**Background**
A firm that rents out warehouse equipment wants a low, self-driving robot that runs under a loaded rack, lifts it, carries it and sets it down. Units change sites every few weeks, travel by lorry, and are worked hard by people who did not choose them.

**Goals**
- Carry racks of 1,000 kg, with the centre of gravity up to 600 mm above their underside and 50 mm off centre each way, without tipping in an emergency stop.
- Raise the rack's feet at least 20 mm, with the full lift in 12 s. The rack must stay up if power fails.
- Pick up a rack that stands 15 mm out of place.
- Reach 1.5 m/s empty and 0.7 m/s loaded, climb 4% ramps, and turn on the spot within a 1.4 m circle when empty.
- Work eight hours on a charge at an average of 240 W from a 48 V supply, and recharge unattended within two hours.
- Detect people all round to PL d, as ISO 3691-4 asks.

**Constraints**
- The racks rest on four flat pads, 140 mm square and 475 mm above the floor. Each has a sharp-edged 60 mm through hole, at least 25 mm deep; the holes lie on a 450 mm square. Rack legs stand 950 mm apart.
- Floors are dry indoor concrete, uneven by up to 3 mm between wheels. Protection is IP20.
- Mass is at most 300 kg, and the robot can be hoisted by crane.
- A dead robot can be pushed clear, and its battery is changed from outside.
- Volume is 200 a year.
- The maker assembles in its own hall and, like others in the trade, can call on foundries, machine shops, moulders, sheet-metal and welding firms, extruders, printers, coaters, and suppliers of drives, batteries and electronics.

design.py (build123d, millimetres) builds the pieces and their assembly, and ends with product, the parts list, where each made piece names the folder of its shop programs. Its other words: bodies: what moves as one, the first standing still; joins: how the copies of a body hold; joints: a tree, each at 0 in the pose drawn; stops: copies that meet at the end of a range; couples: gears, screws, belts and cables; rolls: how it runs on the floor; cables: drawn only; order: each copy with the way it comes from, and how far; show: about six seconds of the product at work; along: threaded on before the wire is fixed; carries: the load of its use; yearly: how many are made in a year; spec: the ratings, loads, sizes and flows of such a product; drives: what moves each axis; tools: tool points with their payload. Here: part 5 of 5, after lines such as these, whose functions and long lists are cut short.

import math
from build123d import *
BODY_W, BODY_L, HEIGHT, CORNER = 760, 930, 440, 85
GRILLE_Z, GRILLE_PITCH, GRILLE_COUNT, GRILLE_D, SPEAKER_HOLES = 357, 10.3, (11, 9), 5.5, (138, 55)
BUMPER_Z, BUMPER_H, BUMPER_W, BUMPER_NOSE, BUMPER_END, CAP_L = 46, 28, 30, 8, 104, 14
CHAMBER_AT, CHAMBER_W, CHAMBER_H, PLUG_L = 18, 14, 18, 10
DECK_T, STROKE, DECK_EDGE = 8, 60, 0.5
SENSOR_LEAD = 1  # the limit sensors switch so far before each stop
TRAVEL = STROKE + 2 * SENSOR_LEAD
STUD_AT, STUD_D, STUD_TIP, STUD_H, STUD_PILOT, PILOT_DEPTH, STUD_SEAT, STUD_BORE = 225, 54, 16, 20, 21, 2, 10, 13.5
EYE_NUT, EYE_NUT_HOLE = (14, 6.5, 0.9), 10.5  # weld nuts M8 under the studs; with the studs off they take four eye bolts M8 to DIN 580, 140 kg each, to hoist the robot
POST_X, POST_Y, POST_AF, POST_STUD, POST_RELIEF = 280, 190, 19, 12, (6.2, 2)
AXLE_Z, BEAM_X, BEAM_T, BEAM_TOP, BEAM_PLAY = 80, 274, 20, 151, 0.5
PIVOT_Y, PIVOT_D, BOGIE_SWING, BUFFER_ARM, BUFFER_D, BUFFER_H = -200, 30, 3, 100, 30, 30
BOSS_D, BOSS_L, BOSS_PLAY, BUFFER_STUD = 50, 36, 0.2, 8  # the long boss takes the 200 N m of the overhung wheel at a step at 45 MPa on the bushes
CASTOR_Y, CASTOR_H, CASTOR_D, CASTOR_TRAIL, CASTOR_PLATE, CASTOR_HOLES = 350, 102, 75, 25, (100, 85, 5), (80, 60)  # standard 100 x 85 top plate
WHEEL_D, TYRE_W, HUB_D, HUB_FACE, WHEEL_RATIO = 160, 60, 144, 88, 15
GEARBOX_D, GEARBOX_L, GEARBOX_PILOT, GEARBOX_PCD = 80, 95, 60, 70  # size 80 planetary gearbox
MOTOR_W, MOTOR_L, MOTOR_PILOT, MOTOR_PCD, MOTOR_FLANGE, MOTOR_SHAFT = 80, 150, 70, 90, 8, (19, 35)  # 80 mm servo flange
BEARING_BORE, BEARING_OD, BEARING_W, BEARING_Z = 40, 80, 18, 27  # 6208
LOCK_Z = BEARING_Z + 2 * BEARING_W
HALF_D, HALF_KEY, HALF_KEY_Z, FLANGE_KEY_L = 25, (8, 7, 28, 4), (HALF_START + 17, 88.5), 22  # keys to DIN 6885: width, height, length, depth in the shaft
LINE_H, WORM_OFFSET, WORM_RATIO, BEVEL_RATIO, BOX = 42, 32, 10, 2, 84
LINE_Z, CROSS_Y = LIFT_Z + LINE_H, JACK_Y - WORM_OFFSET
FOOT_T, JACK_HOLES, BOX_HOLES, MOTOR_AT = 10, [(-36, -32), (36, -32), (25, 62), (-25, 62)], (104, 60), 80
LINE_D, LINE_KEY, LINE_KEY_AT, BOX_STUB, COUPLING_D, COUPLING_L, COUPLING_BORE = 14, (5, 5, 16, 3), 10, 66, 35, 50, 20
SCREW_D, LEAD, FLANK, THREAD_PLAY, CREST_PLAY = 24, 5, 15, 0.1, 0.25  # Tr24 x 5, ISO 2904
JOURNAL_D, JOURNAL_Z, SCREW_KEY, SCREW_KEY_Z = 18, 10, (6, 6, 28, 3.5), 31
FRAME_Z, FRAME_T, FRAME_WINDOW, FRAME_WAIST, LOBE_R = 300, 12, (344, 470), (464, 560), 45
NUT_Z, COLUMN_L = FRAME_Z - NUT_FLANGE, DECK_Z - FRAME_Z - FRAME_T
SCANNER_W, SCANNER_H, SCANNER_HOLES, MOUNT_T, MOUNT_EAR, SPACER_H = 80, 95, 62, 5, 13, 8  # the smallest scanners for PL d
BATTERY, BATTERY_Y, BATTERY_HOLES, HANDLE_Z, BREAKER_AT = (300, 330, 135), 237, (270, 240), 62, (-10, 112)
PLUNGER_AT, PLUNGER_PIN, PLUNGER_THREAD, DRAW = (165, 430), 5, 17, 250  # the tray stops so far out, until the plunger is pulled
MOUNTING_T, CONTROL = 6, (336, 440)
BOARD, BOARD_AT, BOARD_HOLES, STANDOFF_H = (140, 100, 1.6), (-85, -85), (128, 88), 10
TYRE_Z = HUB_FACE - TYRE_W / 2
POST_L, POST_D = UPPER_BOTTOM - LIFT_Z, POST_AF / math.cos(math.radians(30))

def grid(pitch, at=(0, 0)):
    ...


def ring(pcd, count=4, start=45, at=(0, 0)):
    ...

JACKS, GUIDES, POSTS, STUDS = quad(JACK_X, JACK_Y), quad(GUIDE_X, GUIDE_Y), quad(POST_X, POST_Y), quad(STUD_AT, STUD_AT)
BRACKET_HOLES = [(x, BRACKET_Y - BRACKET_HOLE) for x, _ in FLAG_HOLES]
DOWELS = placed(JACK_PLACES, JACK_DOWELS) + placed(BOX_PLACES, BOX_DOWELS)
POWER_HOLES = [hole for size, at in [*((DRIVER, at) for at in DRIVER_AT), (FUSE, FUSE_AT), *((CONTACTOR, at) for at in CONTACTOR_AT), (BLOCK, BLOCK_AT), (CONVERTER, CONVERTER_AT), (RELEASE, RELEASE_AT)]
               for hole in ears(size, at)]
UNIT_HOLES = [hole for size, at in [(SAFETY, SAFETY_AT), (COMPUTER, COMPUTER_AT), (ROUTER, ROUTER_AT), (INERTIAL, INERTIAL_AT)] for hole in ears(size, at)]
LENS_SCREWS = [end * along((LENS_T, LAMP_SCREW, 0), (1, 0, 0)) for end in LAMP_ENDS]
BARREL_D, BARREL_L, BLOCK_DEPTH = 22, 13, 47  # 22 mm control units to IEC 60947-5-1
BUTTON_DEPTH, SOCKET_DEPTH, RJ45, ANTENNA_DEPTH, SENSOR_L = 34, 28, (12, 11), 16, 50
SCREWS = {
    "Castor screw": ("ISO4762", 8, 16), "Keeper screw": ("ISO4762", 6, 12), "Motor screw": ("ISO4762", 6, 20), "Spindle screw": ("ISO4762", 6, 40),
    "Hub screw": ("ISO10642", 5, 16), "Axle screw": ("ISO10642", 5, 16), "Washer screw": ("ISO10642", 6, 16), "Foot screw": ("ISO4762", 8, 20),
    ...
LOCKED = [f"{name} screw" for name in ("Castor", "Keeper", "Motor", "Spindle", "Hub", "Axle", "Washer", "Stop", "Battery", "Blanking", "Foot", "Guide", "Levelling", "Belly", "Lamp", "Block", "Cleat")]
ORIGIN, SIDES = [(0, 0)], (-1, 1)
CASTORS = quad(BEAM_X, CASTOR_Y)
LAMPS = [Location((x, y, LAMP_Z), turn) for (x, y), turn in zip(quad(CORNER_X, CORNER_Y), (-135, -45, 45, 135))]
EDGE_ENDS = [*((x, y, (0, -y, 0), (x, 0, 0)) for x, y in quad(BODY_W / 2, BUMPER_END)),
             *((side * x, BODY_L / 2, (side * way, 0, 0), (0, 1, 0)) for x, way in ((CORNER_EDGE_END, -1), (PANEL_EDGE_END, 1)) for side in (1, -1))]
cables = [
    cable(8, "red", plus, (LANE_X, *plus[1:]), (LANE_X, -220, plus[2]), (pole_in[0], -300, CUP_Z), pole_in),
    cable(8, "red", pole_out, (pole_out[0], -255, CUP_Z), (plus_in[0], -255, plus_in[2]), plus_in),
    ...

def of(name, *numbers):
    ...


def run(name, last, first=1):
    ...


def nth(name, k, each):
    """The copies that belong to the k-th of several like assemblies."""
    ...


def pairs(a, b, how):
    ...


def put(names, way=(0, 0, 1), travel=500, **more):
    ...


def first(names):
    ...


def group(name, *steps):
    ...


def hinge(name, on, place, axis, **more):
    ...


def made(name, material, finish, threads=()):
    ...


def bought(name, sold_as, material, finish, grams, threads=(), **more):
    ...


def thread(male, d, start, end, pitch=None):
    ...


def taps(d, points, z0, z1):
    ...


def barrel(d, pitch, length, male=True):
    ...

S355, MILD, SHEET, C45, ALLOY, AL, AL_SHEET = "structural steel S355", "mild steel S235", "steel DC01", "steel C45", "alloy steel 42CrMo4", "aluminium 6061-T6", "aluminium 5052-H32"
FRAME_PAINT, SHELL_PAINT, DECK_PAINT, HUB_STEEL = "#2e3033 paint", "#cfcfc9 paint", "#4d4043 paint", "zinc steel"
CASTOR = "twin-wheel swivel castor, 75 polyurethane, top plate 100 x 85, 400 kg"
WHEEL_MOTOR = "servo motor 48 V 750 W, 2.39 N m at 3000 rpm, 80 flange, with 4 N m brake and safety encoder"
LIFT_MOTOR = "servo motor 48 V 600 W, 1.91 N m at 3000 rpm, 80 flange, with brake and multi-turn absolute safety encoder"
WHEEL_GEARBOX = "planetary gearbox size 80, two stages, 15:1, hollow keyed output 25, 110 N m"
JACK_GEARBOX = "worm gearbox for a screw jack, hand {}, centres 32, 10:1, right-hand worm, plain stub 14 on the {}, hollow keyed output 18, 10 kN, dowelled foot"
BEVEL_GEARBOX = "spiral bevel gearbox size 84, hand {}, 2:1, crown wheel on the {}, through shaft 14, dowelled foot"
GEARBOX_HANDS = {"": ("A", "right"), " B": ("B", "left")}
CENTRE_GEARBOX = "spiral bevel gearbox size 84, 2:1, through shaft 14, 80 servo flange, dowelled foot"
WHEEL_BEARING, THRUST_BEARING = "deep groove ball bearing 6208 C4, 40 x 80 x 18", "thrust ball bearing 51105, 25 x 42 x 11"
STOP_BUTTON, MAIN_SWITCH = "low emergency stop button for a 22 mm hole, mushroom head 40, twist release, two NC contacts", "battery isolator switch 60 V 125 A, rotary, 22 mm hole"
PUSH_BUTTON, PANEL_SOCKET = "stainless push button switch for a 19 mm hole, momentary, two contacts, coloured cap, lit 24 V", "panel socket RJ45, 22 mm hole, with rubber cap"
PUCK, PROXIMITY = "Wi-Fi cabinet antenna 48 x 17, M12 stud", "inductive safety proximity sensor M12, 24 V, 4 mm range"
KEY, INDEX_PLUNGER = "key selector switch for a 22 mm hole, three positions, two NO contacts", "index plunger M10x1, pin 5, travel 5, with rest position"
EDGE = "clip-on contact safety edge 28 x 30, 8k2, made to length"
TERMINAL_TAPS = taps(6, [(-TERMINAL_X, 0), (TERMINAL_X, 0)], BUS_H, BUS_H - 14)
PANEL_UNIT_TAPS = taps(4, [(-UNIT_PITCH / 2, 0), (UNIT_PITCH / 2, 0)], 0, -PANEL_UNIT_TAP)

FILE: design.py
pieces = {name: entry for piece in [
    *(made(name, S355, FRAME_PAINT) for name in ("Base plate", "Side web", "Castor stay", "Bulkhead", "Pivot lug", "Shell lug", "Belly lug", "Castor pad", "Lift plate", "Bogie beam", "Pivot boss", "Lifting frame")),
    *(made(name, S355, DECK_PAINT) for name in ("Deck", "Disc")), made("Skirt", SHEET, DECK_PAINT),
    *(made(name, SHEET, SHELL_PAINT) for name in ("Lower shell", "Stop cup", "Switch cup", "Rear panel", "Slot cover", "Upper shell", "Upper floor", "Neck half", "Scanner lid")),
    *(made(name, MILD, SHELL_PAINT) for name in ("Lower rim", "Backing strip", "Upper rim")),
    *(made(name, MILD, "zinc steel") for name in ("Keeper", "Flag", "Sensor bracket", "Tray lip")),
    made("Tier post", MILD, "zinc steel", [thread(True, 8, (0, 0, z + way * POST_RELIEF[1]), (0, 0, z + way * POST_STUD)) for z, way in ((0, -1), (POST_L, 1))]),
    *(made(name, C45, "blackened steel") for name in ("Line shaft", "End washer", "Stop collar", "Stud", "Lift screw")),
    *(made(name, C45, HUB_STEEL) for name in ("Drive flange", "Hub cap")),
    *(made(name, ALLOY, finish) for name, finish in (("Half shaft", "blackened steel"), ("Pivot pin", "ground steel"), ("Guide post", "ground steel"))),
    made("Spindle", ALLOY, "blackened steel", [thread(True, BEARING_BORE, (0, 0, LOCK_Z), (0, 0, LOCK_Z + 10), 1.5)]),
    *(made(name, AL, "aluminium") for name in ("Wheel hub", "Column", "Guide sleeve", "Power plate", "Control plate", "Scanner mount", "Battery tray", "Tray guide")),
    made("Top cover", AL_SHEET, SHELL_PAINT), *(made(name, AL_SHEET, "aluminium") for name in ("Bumper rail", "Corner rail", "Panel rail", "Rail pad")), made("Lift nut", "phosphor bronze", "bronze"),
    made("Tyre", "TPU", "#b4b83c plastic"), made("Lamp lens", "PC", "#8c0c26 clear plastic"), made("Bumper cap", "rubber EPDM", "black rubber"),
    made("Charge block", "acetal (POM)", "black plastic"), made("Charge contact", "copper", "nickel"), made("Contact stem", "brass C360", "brass"),
    made("Bus link", "copper", "tin"), made("Body board", "FR4", "green plastic"),
    *({name: {"bought": f"{kind} M{d}x{length}" + " with locking patch" * (name in LOCKED), "finish": "blackened steel" if name in ("Deck screw", "Stud screw", "Blanking screw") else "zinc steel"}} for name, (kind, d, length) in SCREWS.items()),
    *({name: {"bought": "CLINCH M4", "finish": "zinc steel"}} for name in ("Lamp nut", "Block nut", "Floor nut")), {"Rail nut": {"bought": "CLINCH M5", "finish": "zinc steel"}},
    bought("Post nut", "flange nut M8, class 8, zinc plated, DIN 6923", "steel", "zinc steel", 7.9, taps(8, ORIGIN, 0, 8)),
    bought("Eye nut", "hexagon weld nut M8, DIN 929", "mild steel", DECK_PAINT, 6, taps(8, ORIGIN, EYE_NUT[2], -EYE_NUT[1])),
    bought("Skirt plug", "rubber blanking plug for a 20 mm hole, 1.5 mm panel", "rubber", "black rubber", 2.5, flexible=True),
    bought("Dowel", "hardened dowel pin 6 m6 x 16, steel, ISO 8734", "hardened steel, 60 HRC", "ground steel", 3.55),
    bought("Guide circlip", "shaft circlip DIN 471 25 x 1.2, groove 23.9 x 1.3", "spring steel", "blackened steel", 1.8),
    bought("Grease nipple", "cone grease nipple M6 x 1, form A to DIN 71412", "steel", "zinc steel", 3.1, barrel(6, 1, 5.5)),
    bought("Plunger body", INDEX_PLUNGER, "steel", "zinc steel", 10, barrel(10, 1, PLUNGER_THREAD)), bought("Plunger pin", INDEX_PLUNGER, "steel pin, blackened, with a pa6 knob", "black plastic", 10),
    bought("Plunger nut", "thin lock nut M10 x 1", "steel", "zinc steel", 5.5, barrel(10, 1, 5, False)),
    bought("Castor plate", CASTOR, "steel", "zinc steel", 450), bought("Castor fork", CASTOR, "steel", "zinc steel", 550), bought("Castor wheels", CASTOR, "polyurethane on steel", "#b3332a plastic", 650),
    bought("Buffer", "polyurethane buffer 30 x 30, stud M8 x 8", "rubber", "black rubber", 45, [thread(True, 8, (0, 0, 0), (0, 0, BUFFER_STUD))]),
    bought("Pivot bush", "flanged composite bush 30 x 34 x 16, flange 42", "mild steel strip with sintered bronze and PTFE lining", "bronze", 31),
    bought("Wheel motor", WHEEL_MOTOR, "aluminium", "black paint", 2500), bought("Wheel motor rotor", WHEEL_MOTOR, "steel", "steel", 900),
    bought("Lift motor", LIFT_MOTOR, "aluminium", "black paint", 2300), bought("Lift motor rotor", LIFT_MOTOR, "steel", "steel", 800),
    bought("Wheel gearbox", WHEEL_GEARBOX, "steel", "grey paint", 1800, taps(6, ring(GEARBOX_PCD), 0, -15) + taps(6, ring(MOTOR_PCD), -GEARBOX_L, 15 - GEARBOX_L)),
    bought("Wheel gearbox output", WHEEL_GEARBOX, "steel", "steel", 600), bought("Wheel gearbox input", WHEEL_GEARBOX, "steel", "steel", 180),
    bought("Wheel seal", "rotary shaft seal 50 x 72 x 8, type A, nbr", "rubber", "black rubber", 36),
    bought("Bearing inner ring", WHEEL_BEARING, "bearing steel 100Cr6", "ground steel", 180), bought("Bearing outer ring", WHEEL_BEARING, "bearing steel 100Cr6", "ground steel", 190),
    bought("Wheel nut", "bearing nut KM8, M40 x 1.5", "steel", "blackened steel", 85, [thread(False, BEARING_BORE, (0, 0, 0), (0, 0, 9), 1.5)]),  # set with thread lock
    *(bought(name, "parallel key DIN6885 A {} x {} x {}, steel C45".format(*key), C45, "bright steel", grams) for name, key, grams in (("Axle key", HALF_KEY, 11.5), ("Jack key", SCREW_KEY, 7.5), ("Line key", LINE_KEY, 3))),
    bought("Flange key", "parallel key DIN6885 AB {} x {} x {}, steel C45".format(*HALF_KEY[:2], FLANGE_KEY_L), C45, "bright steel", 9),
    *(bought(name + mark, sold_as.format(*hand), material, finish, grams) for mark, hand in GEARBOX_HANDS.items() for name, sold_as, material, finish, grams in (
        ("Jack case", JACK_GEARBOX, "aluminium", "#a8261d paint", 1020), ("Jack wheel", JACK_GEARBOX, "bronze", "bronze", 300), ("Jack worm", JACK_GEARBOX, "hardened steel", "steel", 190),
        ("Bevel case", BEVEL_GEARBOX, "aluminium", "#a8261d paint", 1050), ("Bevel shaft", BEVEL_GEARBOX, "hardened steel", "steel", 430), ("Bevel pinion", BEVEL_GEARBOX, "hardened steel", "steel", 100))),
    bought("Jack seal", "rotary shaft seal 38 x 52 x 7, type A, nbr", "rubber", "black rubber", 14),
    bought("Thrust housing washer", THRUST_BEARING, "bearing steel 100Cr6", "ground steel", 22), bought("Thrust balls", THRUST_BEARING, "bearing steel 100Cr6", "bright steel", 15),
    bought("Thrust shaft washer", THRUST_BEARING, "bearing steel 100Cr6", "ground steel", 23),
    bought("Centre case", CENTRE_GEARBOX, "aluminium", "#a8261d paint", 1550, [thread(False, 6, (x, MOTOR_AT, z), (x, MOTOR_AT - 15, z)) for x, z in ring(MOTOR_PCD)]),
    bought("Centre shaft", CENTRE_GEARBOX, "hardened steel", "steel", 430), bought("Centre pinion", CENTRE_GEARBOX, "hardened steel", "steel", 220),
    bought("Coupling", "jaw coupling 35 x 50 with clamp hubs, keyed bores 14, 12 N m", "aluminium", "aluminium", 105),
    bought("Setting coupling", "jaw coupling 35 x 50 with clamp hubs, bores 14, one keyed and one plain and split, 12 N m", "aluminium", "aluminium", 105),
    bought("Guide bush", "wrapped composite bush 25 x 28 x 25", "mild steel strip with sintered bronze and PTFE lining", "bronze", 23),
    bought("Wiper", "rod wiper seal 25 x 33 x 5", "rubber", "black rubber", 3),
    *(bought(name, f"{EDGE}, {length}", "rubber EPDM", "#222125 rubber", grams) for name, length, grams in (("Safety edge", 1410, 850), ("Corner edge", 460, 280), ("Panel edge", 435, 260))),
    bought("LED strip", "flexible LED strip 24 V 3.5 W, 17 red LEDs, self-adhesive", "polyimide", "#ff7a30 plastic", 4, flexible=True),
    bought("Stop body", STOP_BUTTON, "pa6", "grey plastic", 14, barrel(BARREL_D, 1.5, BARREL_L)), bought("Stop head", STOP_BUTTON, "pa6", "#f0205a plastic", 14),
    bought("Stop nut", STOP_BUTTON, "pa6", "grey plastic", 4, barrel(BARREL_D, 1.5, 5, False)), bought("Stop contacts", STOP_BUTTON, "pa6", "grey plastic", 28),
    bought("Isolator body", MAIN_SWITCH, "pa6", "black plastic", 25, barrel(BARREL_D, 1.5, BARREL_L)), bought("Isolator knob", MAIN_SWITCH, "pa6", "black plastic", 14),
    bought("Isolator nut", MAIN_SWITCH, "pa6", "grey plastic", 4, barrel(BARREL_D, 1.5, 5, False)), bought("Isolator contacts", MAIN_SWITCH, "pa6", "black plastic", 130),
    bought("Key switch body", KEY, "pa6", "black plastic", 12, barrel(BARREL_D, 1.5, BARREL_L)), bought("Key switch lock", KEY, "zinc alloy", "chrome", 24),
    bought("Key switch nut", KEY, "pa6", "grey plastic", 2.5, barrel(BARREL_D, 1.5, 5, False)), bought("Key switch contacts", KEY, "pa6", "grey plastic", 31),
    bought("Button body", PUSH_BUTTON, "stainless steel 304", "stainless steel", 22, barrel(19, 1, 16)), bought("Button nut", PUSH_BUTTON, "brass", "nickel", 4, barrel(19, 1, 3, False)),
    *(bought(f"{name} button cap", PUSH_BUTTON, "pc", f"{colour} plastic", 1) for name, colour in (("Red", "#d8404a"), ("Green", "#1f8a3c"), ("Amber", "#dd7425"))),
    bought("Service socket", PANEL_SOCKET, "pa6", "black plastic", 14, barrel(BARREL_D, 1.5, BARREL_L)), bought("Socket cap", PANEL_SOCKET, "rubber", "black rubber", 4),
    bought("Socket nut", PANEL_SOCKET, "pa6", "black plastic", 2, barrel(BARREL_D, 1.5, 3, False)),
    bought("Antenna", PUCK, "abs", "black plastic", 55, barrel(12, 1, ANTENNA_DEPTH)), bought("Antenna nut", PUCK, "brass", "nickel", 4, barrel(12, 1, 4, False)),
    bought("Scanner", "safety laser scanner PL d, 270 degrees, 80 x 80 x 95, 32 switched fields, 24 V 6 W, Ethernet", "aluminium", "black plastic", 800, taps(4, grid((SCANNER_HOLES, SCANNER_HOLES)), 0, 8)),
    bought("Main terminal", "bare ring terminal 16 mm2, M6", "copper, tinned", "tin", 4.9), bought("Charge terminal", "bare ring terminal 6 mm2, M6", "copper, tinned", "tin", 2.1),
    bought("Cleat", "twin clamp DIN 3015-3, group 1, 2 x 8 mm, with cover plate", "pp", "#2f7d4a plastic", 35),
    bought("Harness clamp", "self-adhesive flat cable clamp 84 x 16, foam lined", "pvc", "grey plastic", 9),
    bought("Edge trim", "rubber edge trim, U for 6 mm plate, cut to length", "rubber EPDM", "black rubber", 16),
    bought("Lead bush", "rubber cable bush for a 7 mm hole, bore 4", "rubber", "black rubber", 0.4),
    bought("Levelling spacer", "rubber spacer 12 x 5.5, 80 Shore A, squeezed from 10 to 8", "rubber", "black rubber", 1),
    bought("Grommet", "rubber grommet for a 16 mm hole, 16 x 12, 2 mm panel", "rubber", "black rubber", 1.4, flexible=True),
    bought("Speaker", "enclosed loudspeaker 8 ohm 10 W, 118 x 98", "abs", "black plastic", 380, taps(3, grid(SPEAKER_HOLES), 0, -6)),
    bought("Battery", "lithium iron phosphate battery 48 V 40 Ah, 120 A peak, with 100 A breaker, 125 A fuse, management board, protection and thermistors", "steel", "#23262b paint", 22000,
           taps(6, grid(BATTERY_HOLES), 0, 13)),
    *(bought(name, f"angled push-on plug, keyed, {rating}", "pa6", f"{colour} plastic", grams) for name, rating, colour, grams in (
        ("Battery plug", "one pole, 120 A, 16 mm2", "orange", 45), ("Charge plug", "one pole, 50 A, 6 mm2", "black", 22),
        ("Motor plug", "three phases of 20 A and brake", "orange", 70), ("Encoder plug", "12 poles", "green", 45))),
    bought("Charge relay", "DC relay 60 V 50 A with 40 A fuse, coil 24 V 2 W with suppressor", "pa6", "black plastic", 130, PANEL_UNIT_TAPS),
    bought("Panel connector", "passive distribution box, four ports, two plug-in trunks", "pa6", "grey plastic", 90, PANEL_UNIT_TAPS),
    bought("Brake release unit", "24 V 5 A buffer module with its own 1 Ah cell, protection and thermistor, and a switched output for two brakes", "pc", "grey plastic", 420),
    bought("Servo driver", "servo driver 48 V, 20 A rated, 60 A peak, CAN, 24 V logic supply, brake chopper, stop, torque-off and limit inputs, encoder repeat, 24 V brake output with release input",
           "aluminium", "#2b3f63 paint", 550),
    bought("Fuse holder", "fuse holder 80 V, 150 A feed-through, with a self-resetting 10 A fuse for its tap", "pa6", "black plastic", 140, TERMINAL_TAPS),
    bought("Contactor", "DC contactor 48 V 150 A with mirror contact, coil 24 V 2 W with suppressor", "pa6", "black plastic", 320, TERMINAL_TAPS),
    bought("Distribution block", "DC distribution block 48 V 150 A with force-guided precharge relay, coil 24 V, bus-charged signal and electronic branch fuses", "pa6", "grey plastic", 340, TERMINAL_TAPS),
    bought("Converter", "DC-DC converter 48 V to 24 V, 10 A", "aluminium", "aluminium", 420),
    bought("Safety controller", "two-channel safety controller PL d, 24 V 6 W, with speed monitoring of three axes, field switching and Ethernet", "pc", "#e3c21c plastic", 600),
    bought("Computer", "fanless navigation and motion computer 24 V 30 W, two CAN ports, audio amplifier", "aluminium", "#3a3d42 paint", 950),
    bought("Router", "Wi-Fi router with Ethernet switch, 24 V 6 W", "aluminium", "#2f6f8f paint", 320),
    bought("Inertial unit", "inertial measuring unit, USB", "aluminium", "#c8641e paint", 50),
    bought("Standoff", "hexagon standoff M3 x 10, male-female, 5.5 across flats, brass", "brass", "brass", 2, barrel(3, 0.5, MOUNTING_T - 0.5) + taps(3, ORIGIN, STANDOFF_H, STANDOFF_H - 6.5)),
    bought("Height sensor", PROXIMITY, "brass", "nickel", 25, barrel(12, 1, 42)), bought("Sensor nut", PROXIMITY, "brass", "nickel", 4, barrel(12, 1, 4, False)),
] for name, entry in piece.items()}

X, Y, Z, MINUS_X, MINUS_Y, MINUS_Z = (1, 0, 0), (0, 1, 0), (0, 0, 1), (-1, 0, 0), (0, -1, 0), (0, 0, -1)
HANDS, CORNERS, FOUR = ("left", "right"), ("front left", "front right", "rear right", "rear left"), (1, 2, 3, 4)


def handed(name, k):
    """The k-th of the jacks or outer bevel gearboxes, whose hands alternate."""
    return f"{name}{' B' * (k % 2 == 0)}-{(k + 1) // 2}"


def couplings(k):
    """At the inner and the outer end of the k-th line shaft."""
    return [f"Coupling-{k}", f"Setting coupling-{k}" if k < 5 else f"Coupling-{k + 2}"]


bodies = {"frame": []}
for k, hand in enumerate(HANDS, 1):
    bodies[f"{hand} bogie"] = [f"{name}-{k}" for name in ("Bogie beam", "Pivot boss", "Castor pad", "Castor plate", "Wheel gearbox", "Wheel motor", "Motor plug", "Encoder plug", "Spindle", "Wheel nut")] + [
        *of("Pivot bush", k, k + 2), *of("Bearing inner ring", k, k + 2), *nth("Castor screw", k, 4), *nth("Motor screw", k, 4), *nth("Spindle screw", k, 4)]
    bodies[f"{hand} wheel"] = [f"{name}-{k}" for name in ("Wheel hub", "Tyre", "Wheel seal", "Half shaft", "Axle key", "Flange key", "Drive flange", "Hub cap", "Axle screw", "Wheel gearbox output")] + [
        *of("Bearing outer ring", k, k + 2), *nth("Hub screw", k, 6)]
    bodies[f"{hand} rotor"] = [f"Wheel motor rotor-{k}", f"Wheel gearbox input-{k}"]
for k, corner in enumerate(CORNERS, 1):
    bodies[f"{corner} swivel"], bodies[f"{corner} castor"] = of("Castor fork", k), of("Castor wheels", k)
    bodies[f"{corner} screw"] = [f"{name}-{k}" for name in ("Lift screw", "Jack key", "Thrust shaft washer", "End washer", "Washer screw", "Stop collar", "Stop screw")] + [handed("Jack wheel", k)]
for k, name in enumerate(("front cross shaft", "rear cross shaft", "long shaft"), 1):
    ends = [handed("Bevel shaft", k), handed("Jack worm", 2 * k - 1), handed("Jack worm", 2 * k)] if k < 3 else ["Centre shaft-1", handed("Bevel pinion", 1), handed("Bevel pinion", 2)]
    bodies[name] = ends + nth("Line shaft", k, 2) + nth("Line key", k, 4) + couplings(2 * k - 1) + couplings(2 * k)
bodies["lift rotor"] = ["Lift motor rotor-1", "Centre pinion-1"]
bodies["deck"] = [copy for name, count in (("Deck", 1), ("Deck screw", 16), ("Disc", 1), ("Disc screw", 6), ("Stud", 4), ("Stud screw", 4), ("Flag", 2), ("Flag screw", 4), ("Column", 4),
                                           ("Column screw", 16), ("Lifting frame", 1), ("Lift nut", 4), ("Guide post", 4), ("Guide screw", 4),
                                           ("Guide circlip", 4), ("Grease nipple", 4), ("Eye nut", 4), ("Blanking screw", 4), ("Skirt", 1), ("Skirt plug", 4)) for copy in run(name, count)]

joints = [{"name": "lift", "type": "slide", "on": "frame", "moves": "deck", "at": [*GUIDES[0], FRAME_Z], "axis": list(Z), "range": [0, TRAVEL]}]
for side, hand in zip(SIDES, HANDS):
    joints += [hinge(f"{hand} bogie", "frame", (side * BEAM_X, PIVOT_Y, AXLE_Z), X, range=[-BOGIE_SWING, BOGIE_SWING], holds_by="load"),  # the floor under its two wheels holds and moves it
               hinge(f"{hand} wheel", f"{hand} bogie", (side * (BEAM_X + BEAM_T / 2 + TYRE_Z), 0, AXLE_Z), X),
               hinge(f"{hand} rotor", f"{hand} bogie", (side * 100, 0, AXLE_Z), X)]
for corner, carrier, (x, y), jack in zip(CORNERS, ("left bogie", "right bogie", "frame", "frame"), CASTORS, JACKS):
    joints += [hinge(f"{corner} swivel", carrier, (x, y, CASTOR_H - 15), Z), hinge(f"{corner} castor", f"{corner} swivel", (x, y + CASTOR_TRAIL, CASTOR_D / 2), X),
               hinge(f"{corner} screw", "frame", (*jack, LINE_Z), Z)]
joints += [hinge("front cross shaft", "frame", (0, -CROSS_Y, LINE_Z), X), hinge("rear cross shaft", "frame", (0, CROSS_Y, LINE_Z), X),
           hinge("long shaft", "frame", (0, 0, LINE_Z), Y), hinge("lift rotor", "frame", (MOTOR_AT, 0, LINE_Z), X)]

# With hand A at the front and B at the rear, the cross shafts turn against each other, so that all four right-hand screws turn the same way
couples = [{"follows": "front left screw", "drive": "lift", "ratio": -360 / LEAD, "between": ["Lift screw-1", "Lift nut-1"]}] + [
    {"follows": follows, "drive": drive, "ratio": ratio, "between": [a, b], "unit": True} for follows, drive, ratio, a, b in (
        ("front cross shaft", "front left screw", WORM_RATIO, "Jack worm-1", "Jack wheel-1"), ("front right screw", "front cross shaft", 1 / WORM_RATIO, "Jack wheel B-1", "Jack worm B-1"),
        ("long shaft", "front cross shaft", -BEVEL_RATIO, "Bevel pinion-1", "Bevel shaft-1"), ("rear cross shaft", "long shaft", 1 / BEVEL_RATIO, "Bevel shaft B-1", "Bevel pinion B-1"),
        ("rear right screw", "rear cross shaft", -1 / WORM_RATIO, "Jack wheel-2", "Jack worm-2"), ("rear left screw", "rear cross shaft", -1 / WORM_RATIO, "Jack wheel B-2", "Jack worm B-2"),
        ("lift rotor", "long shaft", -BEVEL_RATIO, "Centre pinion-1", "Centre shaft-1"),
        *((f"{hand} rotor", f"{hand} wheel", WHEEL_RATIO, f"Wheel gearbox input-{k}", f"Wheel gearbox output-{k}") for k, hand in enumerate(HANDS, 1)))]

INNER_STUBS = [handed("Bevel shaft", k) for k in (1, 1, 2, 2)] + of("Centre shaft", 1, 1)
OUTER_STUBS = [handed("Jack worm", k) for k in FOUR] + [handed("Bevel pinion", k) for k in (1, 2)]
JACK_CASES = [handed("Jack case", k) for k in FOUR]
RAIL_PADS = {"Bumper rail-1": (1, 2, 7, 8, 9, 10), "Corner rail-1": (3, 11, 12), "Corner rail-2": (4, 5, 6), "Panel rail-1": (13, 14)}
EDGES = ["Safety edge-1", "Corner edge-1", "Corner edge-2", "Panel edge-1"]
joins = [
    # MIG fillet welds on the frame and bogies, TIG stitches on the shells
    *pairs(run("Side web", 2) + run("Castor stay", 2) + run("Bulkhead", 2) + run("Pivot lug", 2) + run("Shell lug", 12) + run("Belly lug", 4), ["Base plate-1"], "weld"),
    *pairs(of("Bulkhead", 1, 1, 2, 2), of("Side web", 1, 2, 1, 2), "weld"), *pairs(run("Side web", 2) + run("Castor stay", 2) + run("Pivot lug", 2), ["Lift plate-1"], "weld"),
    *pairs(of("Castor pad", 1, 2, 3, 4, 3, 4), run("Bogie beam", 2) + of("Side web", 2, 1) + of("Castor stay", 2, 1), "weld"), *pairs(run("Pivot boss", 2), run("Bogie beam", 2), "weld"),
    *pairs(["Lower rim-1", "Stop cup-1", "Switch cup-1", *run("Backing strip", 2)], ["Lower shell-1"], "weld"), ["Stop cup-2", "Rear panel-1", "weld"],
    *pairs(["Upper shell-1", *run("Neck half", 2)], ["Upper floor-1"], "weld"), ["Upper rim-1", "Upper shell-1", "weld"],
    *(pair for rail, pads in RAIL_PADS.items() for pair in pairs(of("Rail pad", *pads), [rail], "weld")), *pairs(run("Eye nut", 4), ["Deck-1"], "weld"),
    ["Skirt-1", "Deck-1", "weld"], *pairs(run("Skirt plug", 4), ["Skirt-1"], "snap"),
    *pairs(run("Lamp nut", 8) + run("Lead bush", 7), ["Lower shell-1"], "press"), *pairs(run("Block nut", 4) + run("Rail nut", 2) + ["Lead bush-8"], ["Rear panel-1"], "press"),
    *pairs(run("Floor nut", 8), ["Upper floor-1"], "press"), *pairs(run("Dowel", len(DOWELS)), ["Lift plate-1"], "press"), *pairs(run("Jack seal", 4), JACK_CASES, "press"),
    *pairs(run("Pivot bush", 4), of("Pivot boss", 1, 2, 1, 2), "press"), *pairs(run("Tyre", 2), run("Wheel hub", 2), "overmould"),
    *pairs(run("Bearing outer ring", 4) + run("Wheel seal", 2), of("Wheel hub", 1, 2) * 3, "press"),
    *pairs(run("Axle key", 2) + run("Jack key", 4), run("Half shaft", 2) + run("Lift screw", 4), "press"),  # the flange keys are held by their flanks, the flange and the cap
    *pairs(run("Line key", 12), [f"Line shaft-{k // 2 + 1}" for k in range(12)], "press"), *pairs(run("Guide circlip", 4), run("Guide post", 4), "snap"),
    *([coupler, shaft, "clamp"] for k, stubs in enumerate(zip(INNER_STUBS, OUTER_STUBS), 1) for coupler, stub in zip(couplings(k), stubs)
      for shaft in (f"Line shaft-{k}", stub)),
    *pairs(run("Thrust shaft washer", 4), run("Lift screw", 4), "press"), *pairs(run("Thrust housing washer", 4), JACK_CASES, "rests"),  # under the load, with 0.5 round it
    *pairs(run("Guide bush", 8) + run("Wiper", 4), run("Guide sleeve", 4) * 3, "press"),
    *pairs(EDGES, list(RAIL_PADS), "snap"), ["Grommet-1", "Upper floor-1", "snap"], ["Edge trim-1", "Bulkhead-1", "snap"], ["Socket cap-1", "Service socket-1", "press"],
    *pairs(run("Bumper cap", 8), [EDGES[k] for k in (0, 0, 1, 2, 1, 2, 3, 3)], "glue"), *pairs(run("LED strip", 4), ["Lower shell-1"], "glue"), *pairs(run("Harness clamp", 4), ["Lift plate-1"], "glue"),
    *pairs(run("Battery plug", 2) + run("Charge plug", 2), ["Battery-1"], "press"), *pairs(run("Motor plug", 2) + run("Encoder plug", 2), run("Wheel motor", 2) * 2, "press"),
    *pairs([*run("Stop contacts", 2), "Isolator contacts-1", "Key switch contacts-1"], [*run("Stop body", 2), "Isolator body-1", "Key switch body-1"], "press")]


def castor(k):
    return [put([f"{name}-{k}" for name in ("Castor plate", "Castor fork", "Castor wheels")], MINUS_Z, 150), put(nth("Castor screw", k, 4), MINUS_Z, 130)]


def bogie(k, hand, out, inward):
    return [group(f"{hand} wheel", first(f"Wheel hub-{k}"), {"put": of("Tyre", k), "in_place": "poured"}, put(f"Wheel seal-{k}", inward, 40),  # the tyre is moulded in place, into the rim's grooves and knurl
                  *(put([f"Bearing outer ring-{n}", f"Bearing inner ring-{n}"], out, 80) for n in (k, k + 2))),
            group(f"{hand} half shaft", first(f"Half shaft-{k}"), put([f"Axle key-{k}", f"Flange key-{k}"], Z, 20)),
            group(f"{hand} bogie", first(f"Bogie beam-{k}"), put(f"Castor pad-{k}", MINUS_Z, 100), put(f"Pivot boss-{k}", out, 60), put(f"Pivot bush-{k}", out, 60), put(f"Pivot bush-{k + 2}", inward, 60),
                  put([f"Wheel gearbox{part}-{k}" for part in ("", " output", " input")], inward, 60), put(f"Spindle-{k}", out, 60), put(nth("Spindle screw", k, 4), out, 120),
                  put([f"Wheel motor-{k}", f"Wheel motor rotor-{k}"], inward, 60), put(nth("Motor screw", k, 4), inward, 180), put([f"Motor plug-{k}", f"Encoder plug-{k}"], Z, 50),
                  put(f"@{hand} wheel", out, 100), put(f"Wheel nut-{k}", out, 50), put(f"@{hand} half shaft", out, 170), put(f"Drive flange-{k}", out, 60),
                  put(nth("Hub screw", k, 6), out, 40), put(f"Hub cap-{k}", out, 30), put(f"Axle screw-{k}", out, 40), *castor(k)),
            put(f"@{hand} bogie", MINUS_Z, 200), {"put": of("Pivot pin", k), "path": [[150 * inward[0], 0, 0], [0, 0, -120]]},
            {"put": of("Keeper", k), "path": [[0, 0, 12], [100 * inward[0], 0, 0], [0, 0, -140]]}, {"put": nth("Keeper screw", k, 2), "path": [[100 * inward[0], 0, 0], [0, 0, -140]]}]


def jack(k):
    return [group(f"screw {k}", first(f"Lift screw-{k}"), put(f"Thrust shaft washer-{k}", MINUS_Z, 70), put(f"Jack key-{k}", X if k < 3 else MINUS_X, 30)),
            group(f"jack {k}", first([handed(f"Jack {part}", k) for part in ("case", "wheel", "worm")]), put(f"Thrust housing washer-{k}", Z, 40), put(f"Thrust balls-{k}", Z, 40),
                  put(f"@screw {k}", Z, 90), put(f"End washer-{k}", MINUS_Z, 30), put(f"Washer screw-{k}", MINUS_Z, 40), put(f"Jack seal-{k}", Z, 150),
                  put(f"Lift nut-{k}", Z, 130, lead=LEAD, at=[*JACKS[k - 1], NUT_Z]), put(f"Stop collar-{k}", Z, 30), put(f"Stop screw-{k}", Z, 50))]


def slid(names, way, travel=30):
    """Lowered beside its place, and pushed along its shaft."""
    return {"put": [names] if isinstance(names, str) else names, "path": [[travel * c for c in way], [0, 0, 220]]}


def fixed(k):
    """The k-th gearbox is dowelled, and then screwed down."""
    return [put(nth("Dowel", k, 2), Z, 230), put(nth("Foot screw", k, 4), Z, 230)]


def line(k, way, gearbox, number):
    inner, outer = couplings(k)
    return [slid(inner, way), slid(f"@shaft {k}", way), slid(outer, way), slid(gearbox, way), *fixed(number)]


def stop_button(k, out, inward):
    return [put([f"Stop body-{k}", f"Stop head-{k}"], out, 80), put(f"Stop nut-{k}", inward, 40), put(f"Stop contacts-{k}", inward, 40)]


def lamp(k, x, y):
    out = (math.copysign(1, x), math.copysign(1, y), 0)
    ways = [Plane(LAMPS[k - 1] * screw).z_dir for screw in LENS_SCREWS]
    return [*(put(name, tuple(-way), 20) for name, way in zip(nth("Lamp nut", k, 2), ways)), put(f"Lead bush-{k}", (0, -out[1], 0), 20),
            put(f"LED strip-{k}", out, 100), put(f"Lamp lens-{k}", out, 100), *(put(name, tuple(way), 40) for name, way in zip(nth("Lamp screw", k, 2), ways))]


# The jacks go on with their nuts run down on the collars, which sets all four to one height; the setting couplings are clamped then
# Service: the rear panel comes off with its own bumper, and gives the breaker, the charge fuse and the battery, which slides out to the plunger's stop;
# with the deck up and the skirt's plugs out, the nuts are greased each month and their wear is read as the deck's end play (0.6 at most); the wheels come off through the arches;
# with the robot on its eye bolts, the power plate drops out from below, and through its opening the pivot pins are drawn, which lets down each bogie with its motor;
# controls, board, limit sensors, lift motor and scanners are reached with deck and top cover off
order = [
    first("Base plate-1"), put(run("Side web", 2), Z, 200), put(run("Bulkhead", 2), Z, 200), put(run("Pivot lug", 2) + run("Castor stay", 2), Z, 200), put(run("Shell lug", 12) + run("Belly lug", 4), Z, 200),
    put(of("Castor pad", 3, 4), MINUS_Z, 120), put("Lift plate-1", Z, 60), put(run("Buffer", 4), MINUS_Z, 200), *castor(3), *castor(4),
    put(run("Tray guide", 2), Y, 420), put(run("Tray lip", 2), Y, 420), put(run("Track screw", 6), Z, 180),
    put("Edge trim-1", MINUS_Y, 400), *({"put": run(name, 3), "path": [[-130, 0, 0], [0, 0, -200]]} for name in ("Cleat", "Cleat screw")), put(run("Harness clamp", 4), Z, 40),
    *bogie(1, "left", MINUS_X, X), *bogie(2, "right", X, MINUS_X),
    *(step for k in FOUR for step in jack(k)), *(group(f"shaft {k}", first(f"Line shaft-{k}"), put(nth("Line key", k, 2), Z, 20)) for k in range(1, 7)),
    group("centre gearbox", first(["Centre case-1", "Centre shaft-1", "Centre pinion-1"]), put(["Lift motor-1", "Lift motor rotor-1"], X, 60), put(nth("Motor screw", 3, 4), X, 180)),
    put("@centre gearbox", Z, 60), *fixed(7),
    *(step for k, way in ((1, MINUS_Y), (2, Y)) for step in line(k + 4, way, [handed(f"Bevel {part}", k) for part in ("case", "shaft", "pinion")], k + 4)),
    *(step for k, way in zip(FOUR, (MINUS_X, X, X, MINUS_X)) for step in line(k, way, f"@jack {k}", k)),
    *(step for k in FOUR for step in (group(f"guide {k}", first(f"Guide sleeve-{k}"), put(f"Guide bush-{k}", MINUS_Z, 40), put(f"Guide bush-{k + 4}", Z, 50), put(f"Wiper-{k}", Z, 20)),
                                      put(f"@guide {k}", Z, 230))), put(run("Sleeve screw", 16), Z, 230),
    group("power", first("Power plate-1"), put([*run("Servo driver", 3), "Fuse holder-1", *run("Contactor", 2), "Distribution block-1", "Converter-1", "Brake release unit-1"], Z, 30),
          put(run("Unit screw", len(POWER_HOLES)), Z, 110), put(run("Bus link", 3) + run("Main terminal", 2), Z, 50), put(run("Terminal screw", 8), Z, 50)),
    put("@power", MINUS_Z, 120), put(run("Belly screw", 4), MINUS_Z, 40),
    put(run("Levelling spacer", 6), Z, 220),
    *(step for k in (1, 2) for step in (group(f"scanner {k}", first(f"Scanner-{k}"), put(f"Scanner mount-{k}", MINUS_Z, 20), put(nth("Scanner screw", k, 4), MINUS_Z, 30)), put(f"@scanner {k}", Z, 220))),
    put(run("Levelling screw", 6), Z, 230),
    group("lower shell", first("Lower shell-1"), put(["Stop cup-1", "Switch cup-1"], Y, 60), put(run("Backing strip", 2), MINUS_Y, 60), put("Lower rim-1", Z, 30),
          *stop_button(1, MINUS_Y, Y), put(["Isolator body-1", "Isolator knob-1"], MINUS_Y, 80), put("Isolator nut-1", Y, 40), put("Isolator contacts-1", Y, 40),
          *(put([f"Button body-{k}", cap], MINUS_Y, 60) for k, cap in zip(FOUR, ("Red button cap-1", "Green button cap-1", "Amber button cap-1", "Red button cap-2"))),
          put(["Service socket-1", "Socket cap-1"], MINUS_Y, 60), put(run("Antenna", 2), MINUS_Y, 60), put([*run("Button nut", 4), "Socket nut-1", *run("Antenna nut", 2)], Y, 60),
          *(step for k, (x, y) in zip(FOUR, JACKS) for step in lamp(k, x, y)), put(of("Lead bush", 5, 7), X, 20), put("Lead bush-6", MINUS_X, 20)),
    put("@lower shell", Z, 400),
    *(group(rail[:-2].lower() + " " + rail[-1], first(rail), put(of("Rail pad", *pads), Z, 30)) for rail, pads in RAIL_PADS.items()),
    put("@bumper rail 1", MINUS_Y, 400), put("@corner rail 1", Y, 400), put("@corner rail 2", Y, 400),
    put(of("Rail screw", 1, 2), MINUS_Y, 50), put(of("Rail screw", 3, 4), Y, 50), put(run("Rail screw", 8, 5), MINUS_X, 50), put(run("Rail screw", 12, 9), X, 50),
    put("Safety edge-1", MINUS_Y, 420), put(run("Corner edge", 2), Y, 420),
    *({"put": of("Bumper cap", k), "path": [list((PLUG_L + 2) * Vector(way).normalized()), list(60 * Vector(out).normalized())]} for k, (_, _, way, out) in enumerate(EDGE_ENDS[:6], 1)),
    group("battery", first("Battery-1"), put("Battery tray-1", MINUS_Z, 20), put(run("Battery screw", 4), MINUS_Z, 30)),
    put("@battery", Y, 460), put(run("Tray screw", 2), Z, 380), group("plunger", first(["Plunger body-1", "Plunger pin-1"]), put("Plunger nut-1", MINUS_Z, 20)), put("@plunger", Z, 380),
    put(run("Battery plug", 2) + run("Charge plug", 2), Y, 110),
    group("rear panel", first("Rear panel-1"), put("Stop cup-2", MINUS_Y, 40), put([*run("Block nut", 4), *run("Rail nut", 2), "Lead bush-8"], MINUS_Y, 60), *stop_button(2, Y, MINUS_Y),
          put(["Key switch body-1", "Key switch lock-1"], Y, 80), put("Key switch nut-1", MINUS_Y, 90), put("Key switch contacts-1", MINUS_Y, 90), put("Charge block-1", Y, 30), put(run("Block screw", 4), Y, 40),
          put(run("Charge contact", 2), Y, 30), put(run("Contact stem", 2), MINUS_Y, 100), put(run("Charge terminal", 2), MINUS_Y, 100), put(run("Contact screw", 2), MINUS_Y, 100),
          put(["Charge relay-1", "Panel connector-1"], MINUS_Y, 100), put(run("Panel screw", 8, 5), Y, 50),
          put("@panel rail 1", Y, 40), put(of("Rail screw", 13, 14), Y, 50), put("Panel edge-1", Y, 50), put("Bumper cap-7", X, 30), put("Bumper cap-8", MINUS_X, 30)),
    put("@rear panel", Y, 140), put(run("Panel screw", 4), Y, 50),
    put(run("Tier post", 4), Z, 220), put("Slot cover-1", Z, 220), put(run("Cover screw", 18), Z, 200),
    group("upper tier", first("Upper floor-1"), put(run("Floor nut", 8), MINUS_Z, 20), put("Neck half-1", MINUS_Z, 30), put("Neck half-2", MINUS_Z, 70), put("Upper shell-1", Z, 30), put("Upper rim-1", Z, 30), put("Grommet-1", Z, 160),
          {"put": ["Speaker-1"], "path": [[0, 40, 0], [0, 0, 140]]}, put(run("Speaker screw", 4), MINUS_Y, 30)),
    put("@upper tier", Z, 220), put(run("Post nut", 4), Z, 160),
    *({"put": of("Scanner lid", k), "path": [[0, 0, 20], [side * 15, -side * 15, 0], [0, 0, 140]]} for k, side in enumerate(SIDES, 1)), put(run("Lid screw", 4), Z, 160),
    group("controls", first("Control plate-1"), put(["Safety controller-1", "Computer-1", "Router-1", "Inertial unit-1", *run("Sensor bracket", 2), *run("Standoff", 4)], Z, 30),
          put(run("Unit screw", len(POWER_HOLES + UNIT_HOLES + BRACKET_HOLES), len(POWER_HOLES) + 1), Z, 150), put("Body board-1", Z, 130), put(run("Board screw", 4), Z, 130),
          put(run("Height sensor", 2), Y, 90), put(of("Sensor nut", 1, 2), Y, 60), put(of("Sensor nut", 3, 4), MINUS_Y, 40)),
    put("@controls", Z, 160), put(run("Plate screw", 4), Z, 160),
    *(step for k in FOUR for step in (group(f"post {k}", first(f"Guide post-{k}"), put(f"Guide circlip-{k}", Z, 20)), put(f"@post {k}", Z, 320))),
    group("lifting frame", first("Lifting frame-1"), put(run("Flag", 2), Z, 20), put(run("Flag screw", 4), Z, 40)),
    put("@lifting frame", Z, 160), put(run("Guide screw", 4), Z, 160),
    *(step for k, (x, _) in zip(FOUR, JACKS) for step in (group(f"column {k}", first(f"Column-{k}"), put(f"Grease nipple-{k}", (math.copysign(1, x), 0, 0), 20)), put(f"@column {k}", Z, 140))),
    put(run("Column screw", 16), Z, 160), put("Top cover-1", Z, 30), put(run("Cover screw", 36, 19), Z, 30),
    group("deck", first("Deck-1"), put(run("Eye nut", 4), MINUS_Z, 20), put("Skirt-1", MINUS_Z, 100), put(of("Skirt plug", 2, 3), X, 20), put(of("Skirt plug", 1, 4), MINUS_X, 20), put(["Disc-1", *run("Stud", 4)], Z, 20), put(run("Disc screw", 6) + run("Stud screw", 4) + run("Blanking screw", 4), Z, 50)),
    put("@deck", Z, 110), put(run("Deck screw", 16), Z, 60)]

product = {
    "name": "Lifting autonomous mobile robot, 1000 kg",
    "yearly": 200,
    "pieces": pieces, "bodies": bodies, "joins": joins, "joints": joints, "couples": couples, "cables": cables, "order": order,
    "stops": [{"joint": "lift", "at": 0, "between": ["Lift nut-1", "Lift screw-1"]}, {"joint": "lift", "at": TRAVEL, "between": ["Lift nut-1", "Stop collar-1"]},
              *({"joint": f"{hand} bogie", "at": end * BOGIE_SWING, "between": [f"Bogie beam-{k}", buffer]} for k, hand in enumerate(HANDS, 1) for end, buffer in zip(SIDES, nth("Buffer", k, 2)))],
    # Wheel: 2.39 N m x 15 x 0.92; its brake holds 4 N m x 15 = 60, where a 5 % ramp asks 25. Lift: 1.91 N m x 40 x 0.68 for the gears, x 0.35 for the screws, x 2 pi / 5 mm; the peaks are the drivers' current limits
    "drives": [*({"joint": f"{hand} wheel", "by": [f"Wheel motor-{k}", f"Wheel motor rotor-{k}"], "rated": 33, "peak": 60, "speed": 1200, "brake": True} for k, hand in enumerate(HANDS, 1)),
               {"joint": "lift", "by": ["Lift motor-1", "Lift motor rotor-1"], "rated": 22000, "peak": 23000, "speed": 6.25, "brake": True}],
    "tools": [{"on": "Deck-1", "at": [0, 0, HEIGHT], "payload_kg": 1000}],
    "carries": [{"on": ["Deck-1"], "newtons": 9810}],
    "rolls": {"along": list(MINUS_Y), "wheels": [[f"{hand} wheel", f"Tyre-{k}"] for k, hand in enumerate(HANDS, 1)] + [[f"{corner} castor", f"Castor wheels-{k}"] for k, corner in enumerate(CORNERS, 1)]},
    "show": [{"move": {"roll": 400}, "seconds": 1.5}, {"light": True, "seconds": 0.3}, {"move": {"lift": SENSOR_LEAD + STROKE}, "seconds": 2}, {"move": {"roll": 900}, "seconds": 1.5}, {"move": {"lift": 0}, "seconds": 1.5}],
    "spec": {"grams": 275000, "size": [BODY_W + 2 * BUMPER_W, BODY_L + 2 * BUMPER_W, HEIGHT + STUD_H], "volts": 48, "watts": 240, "run_hours": 8, "ip": 20},
}
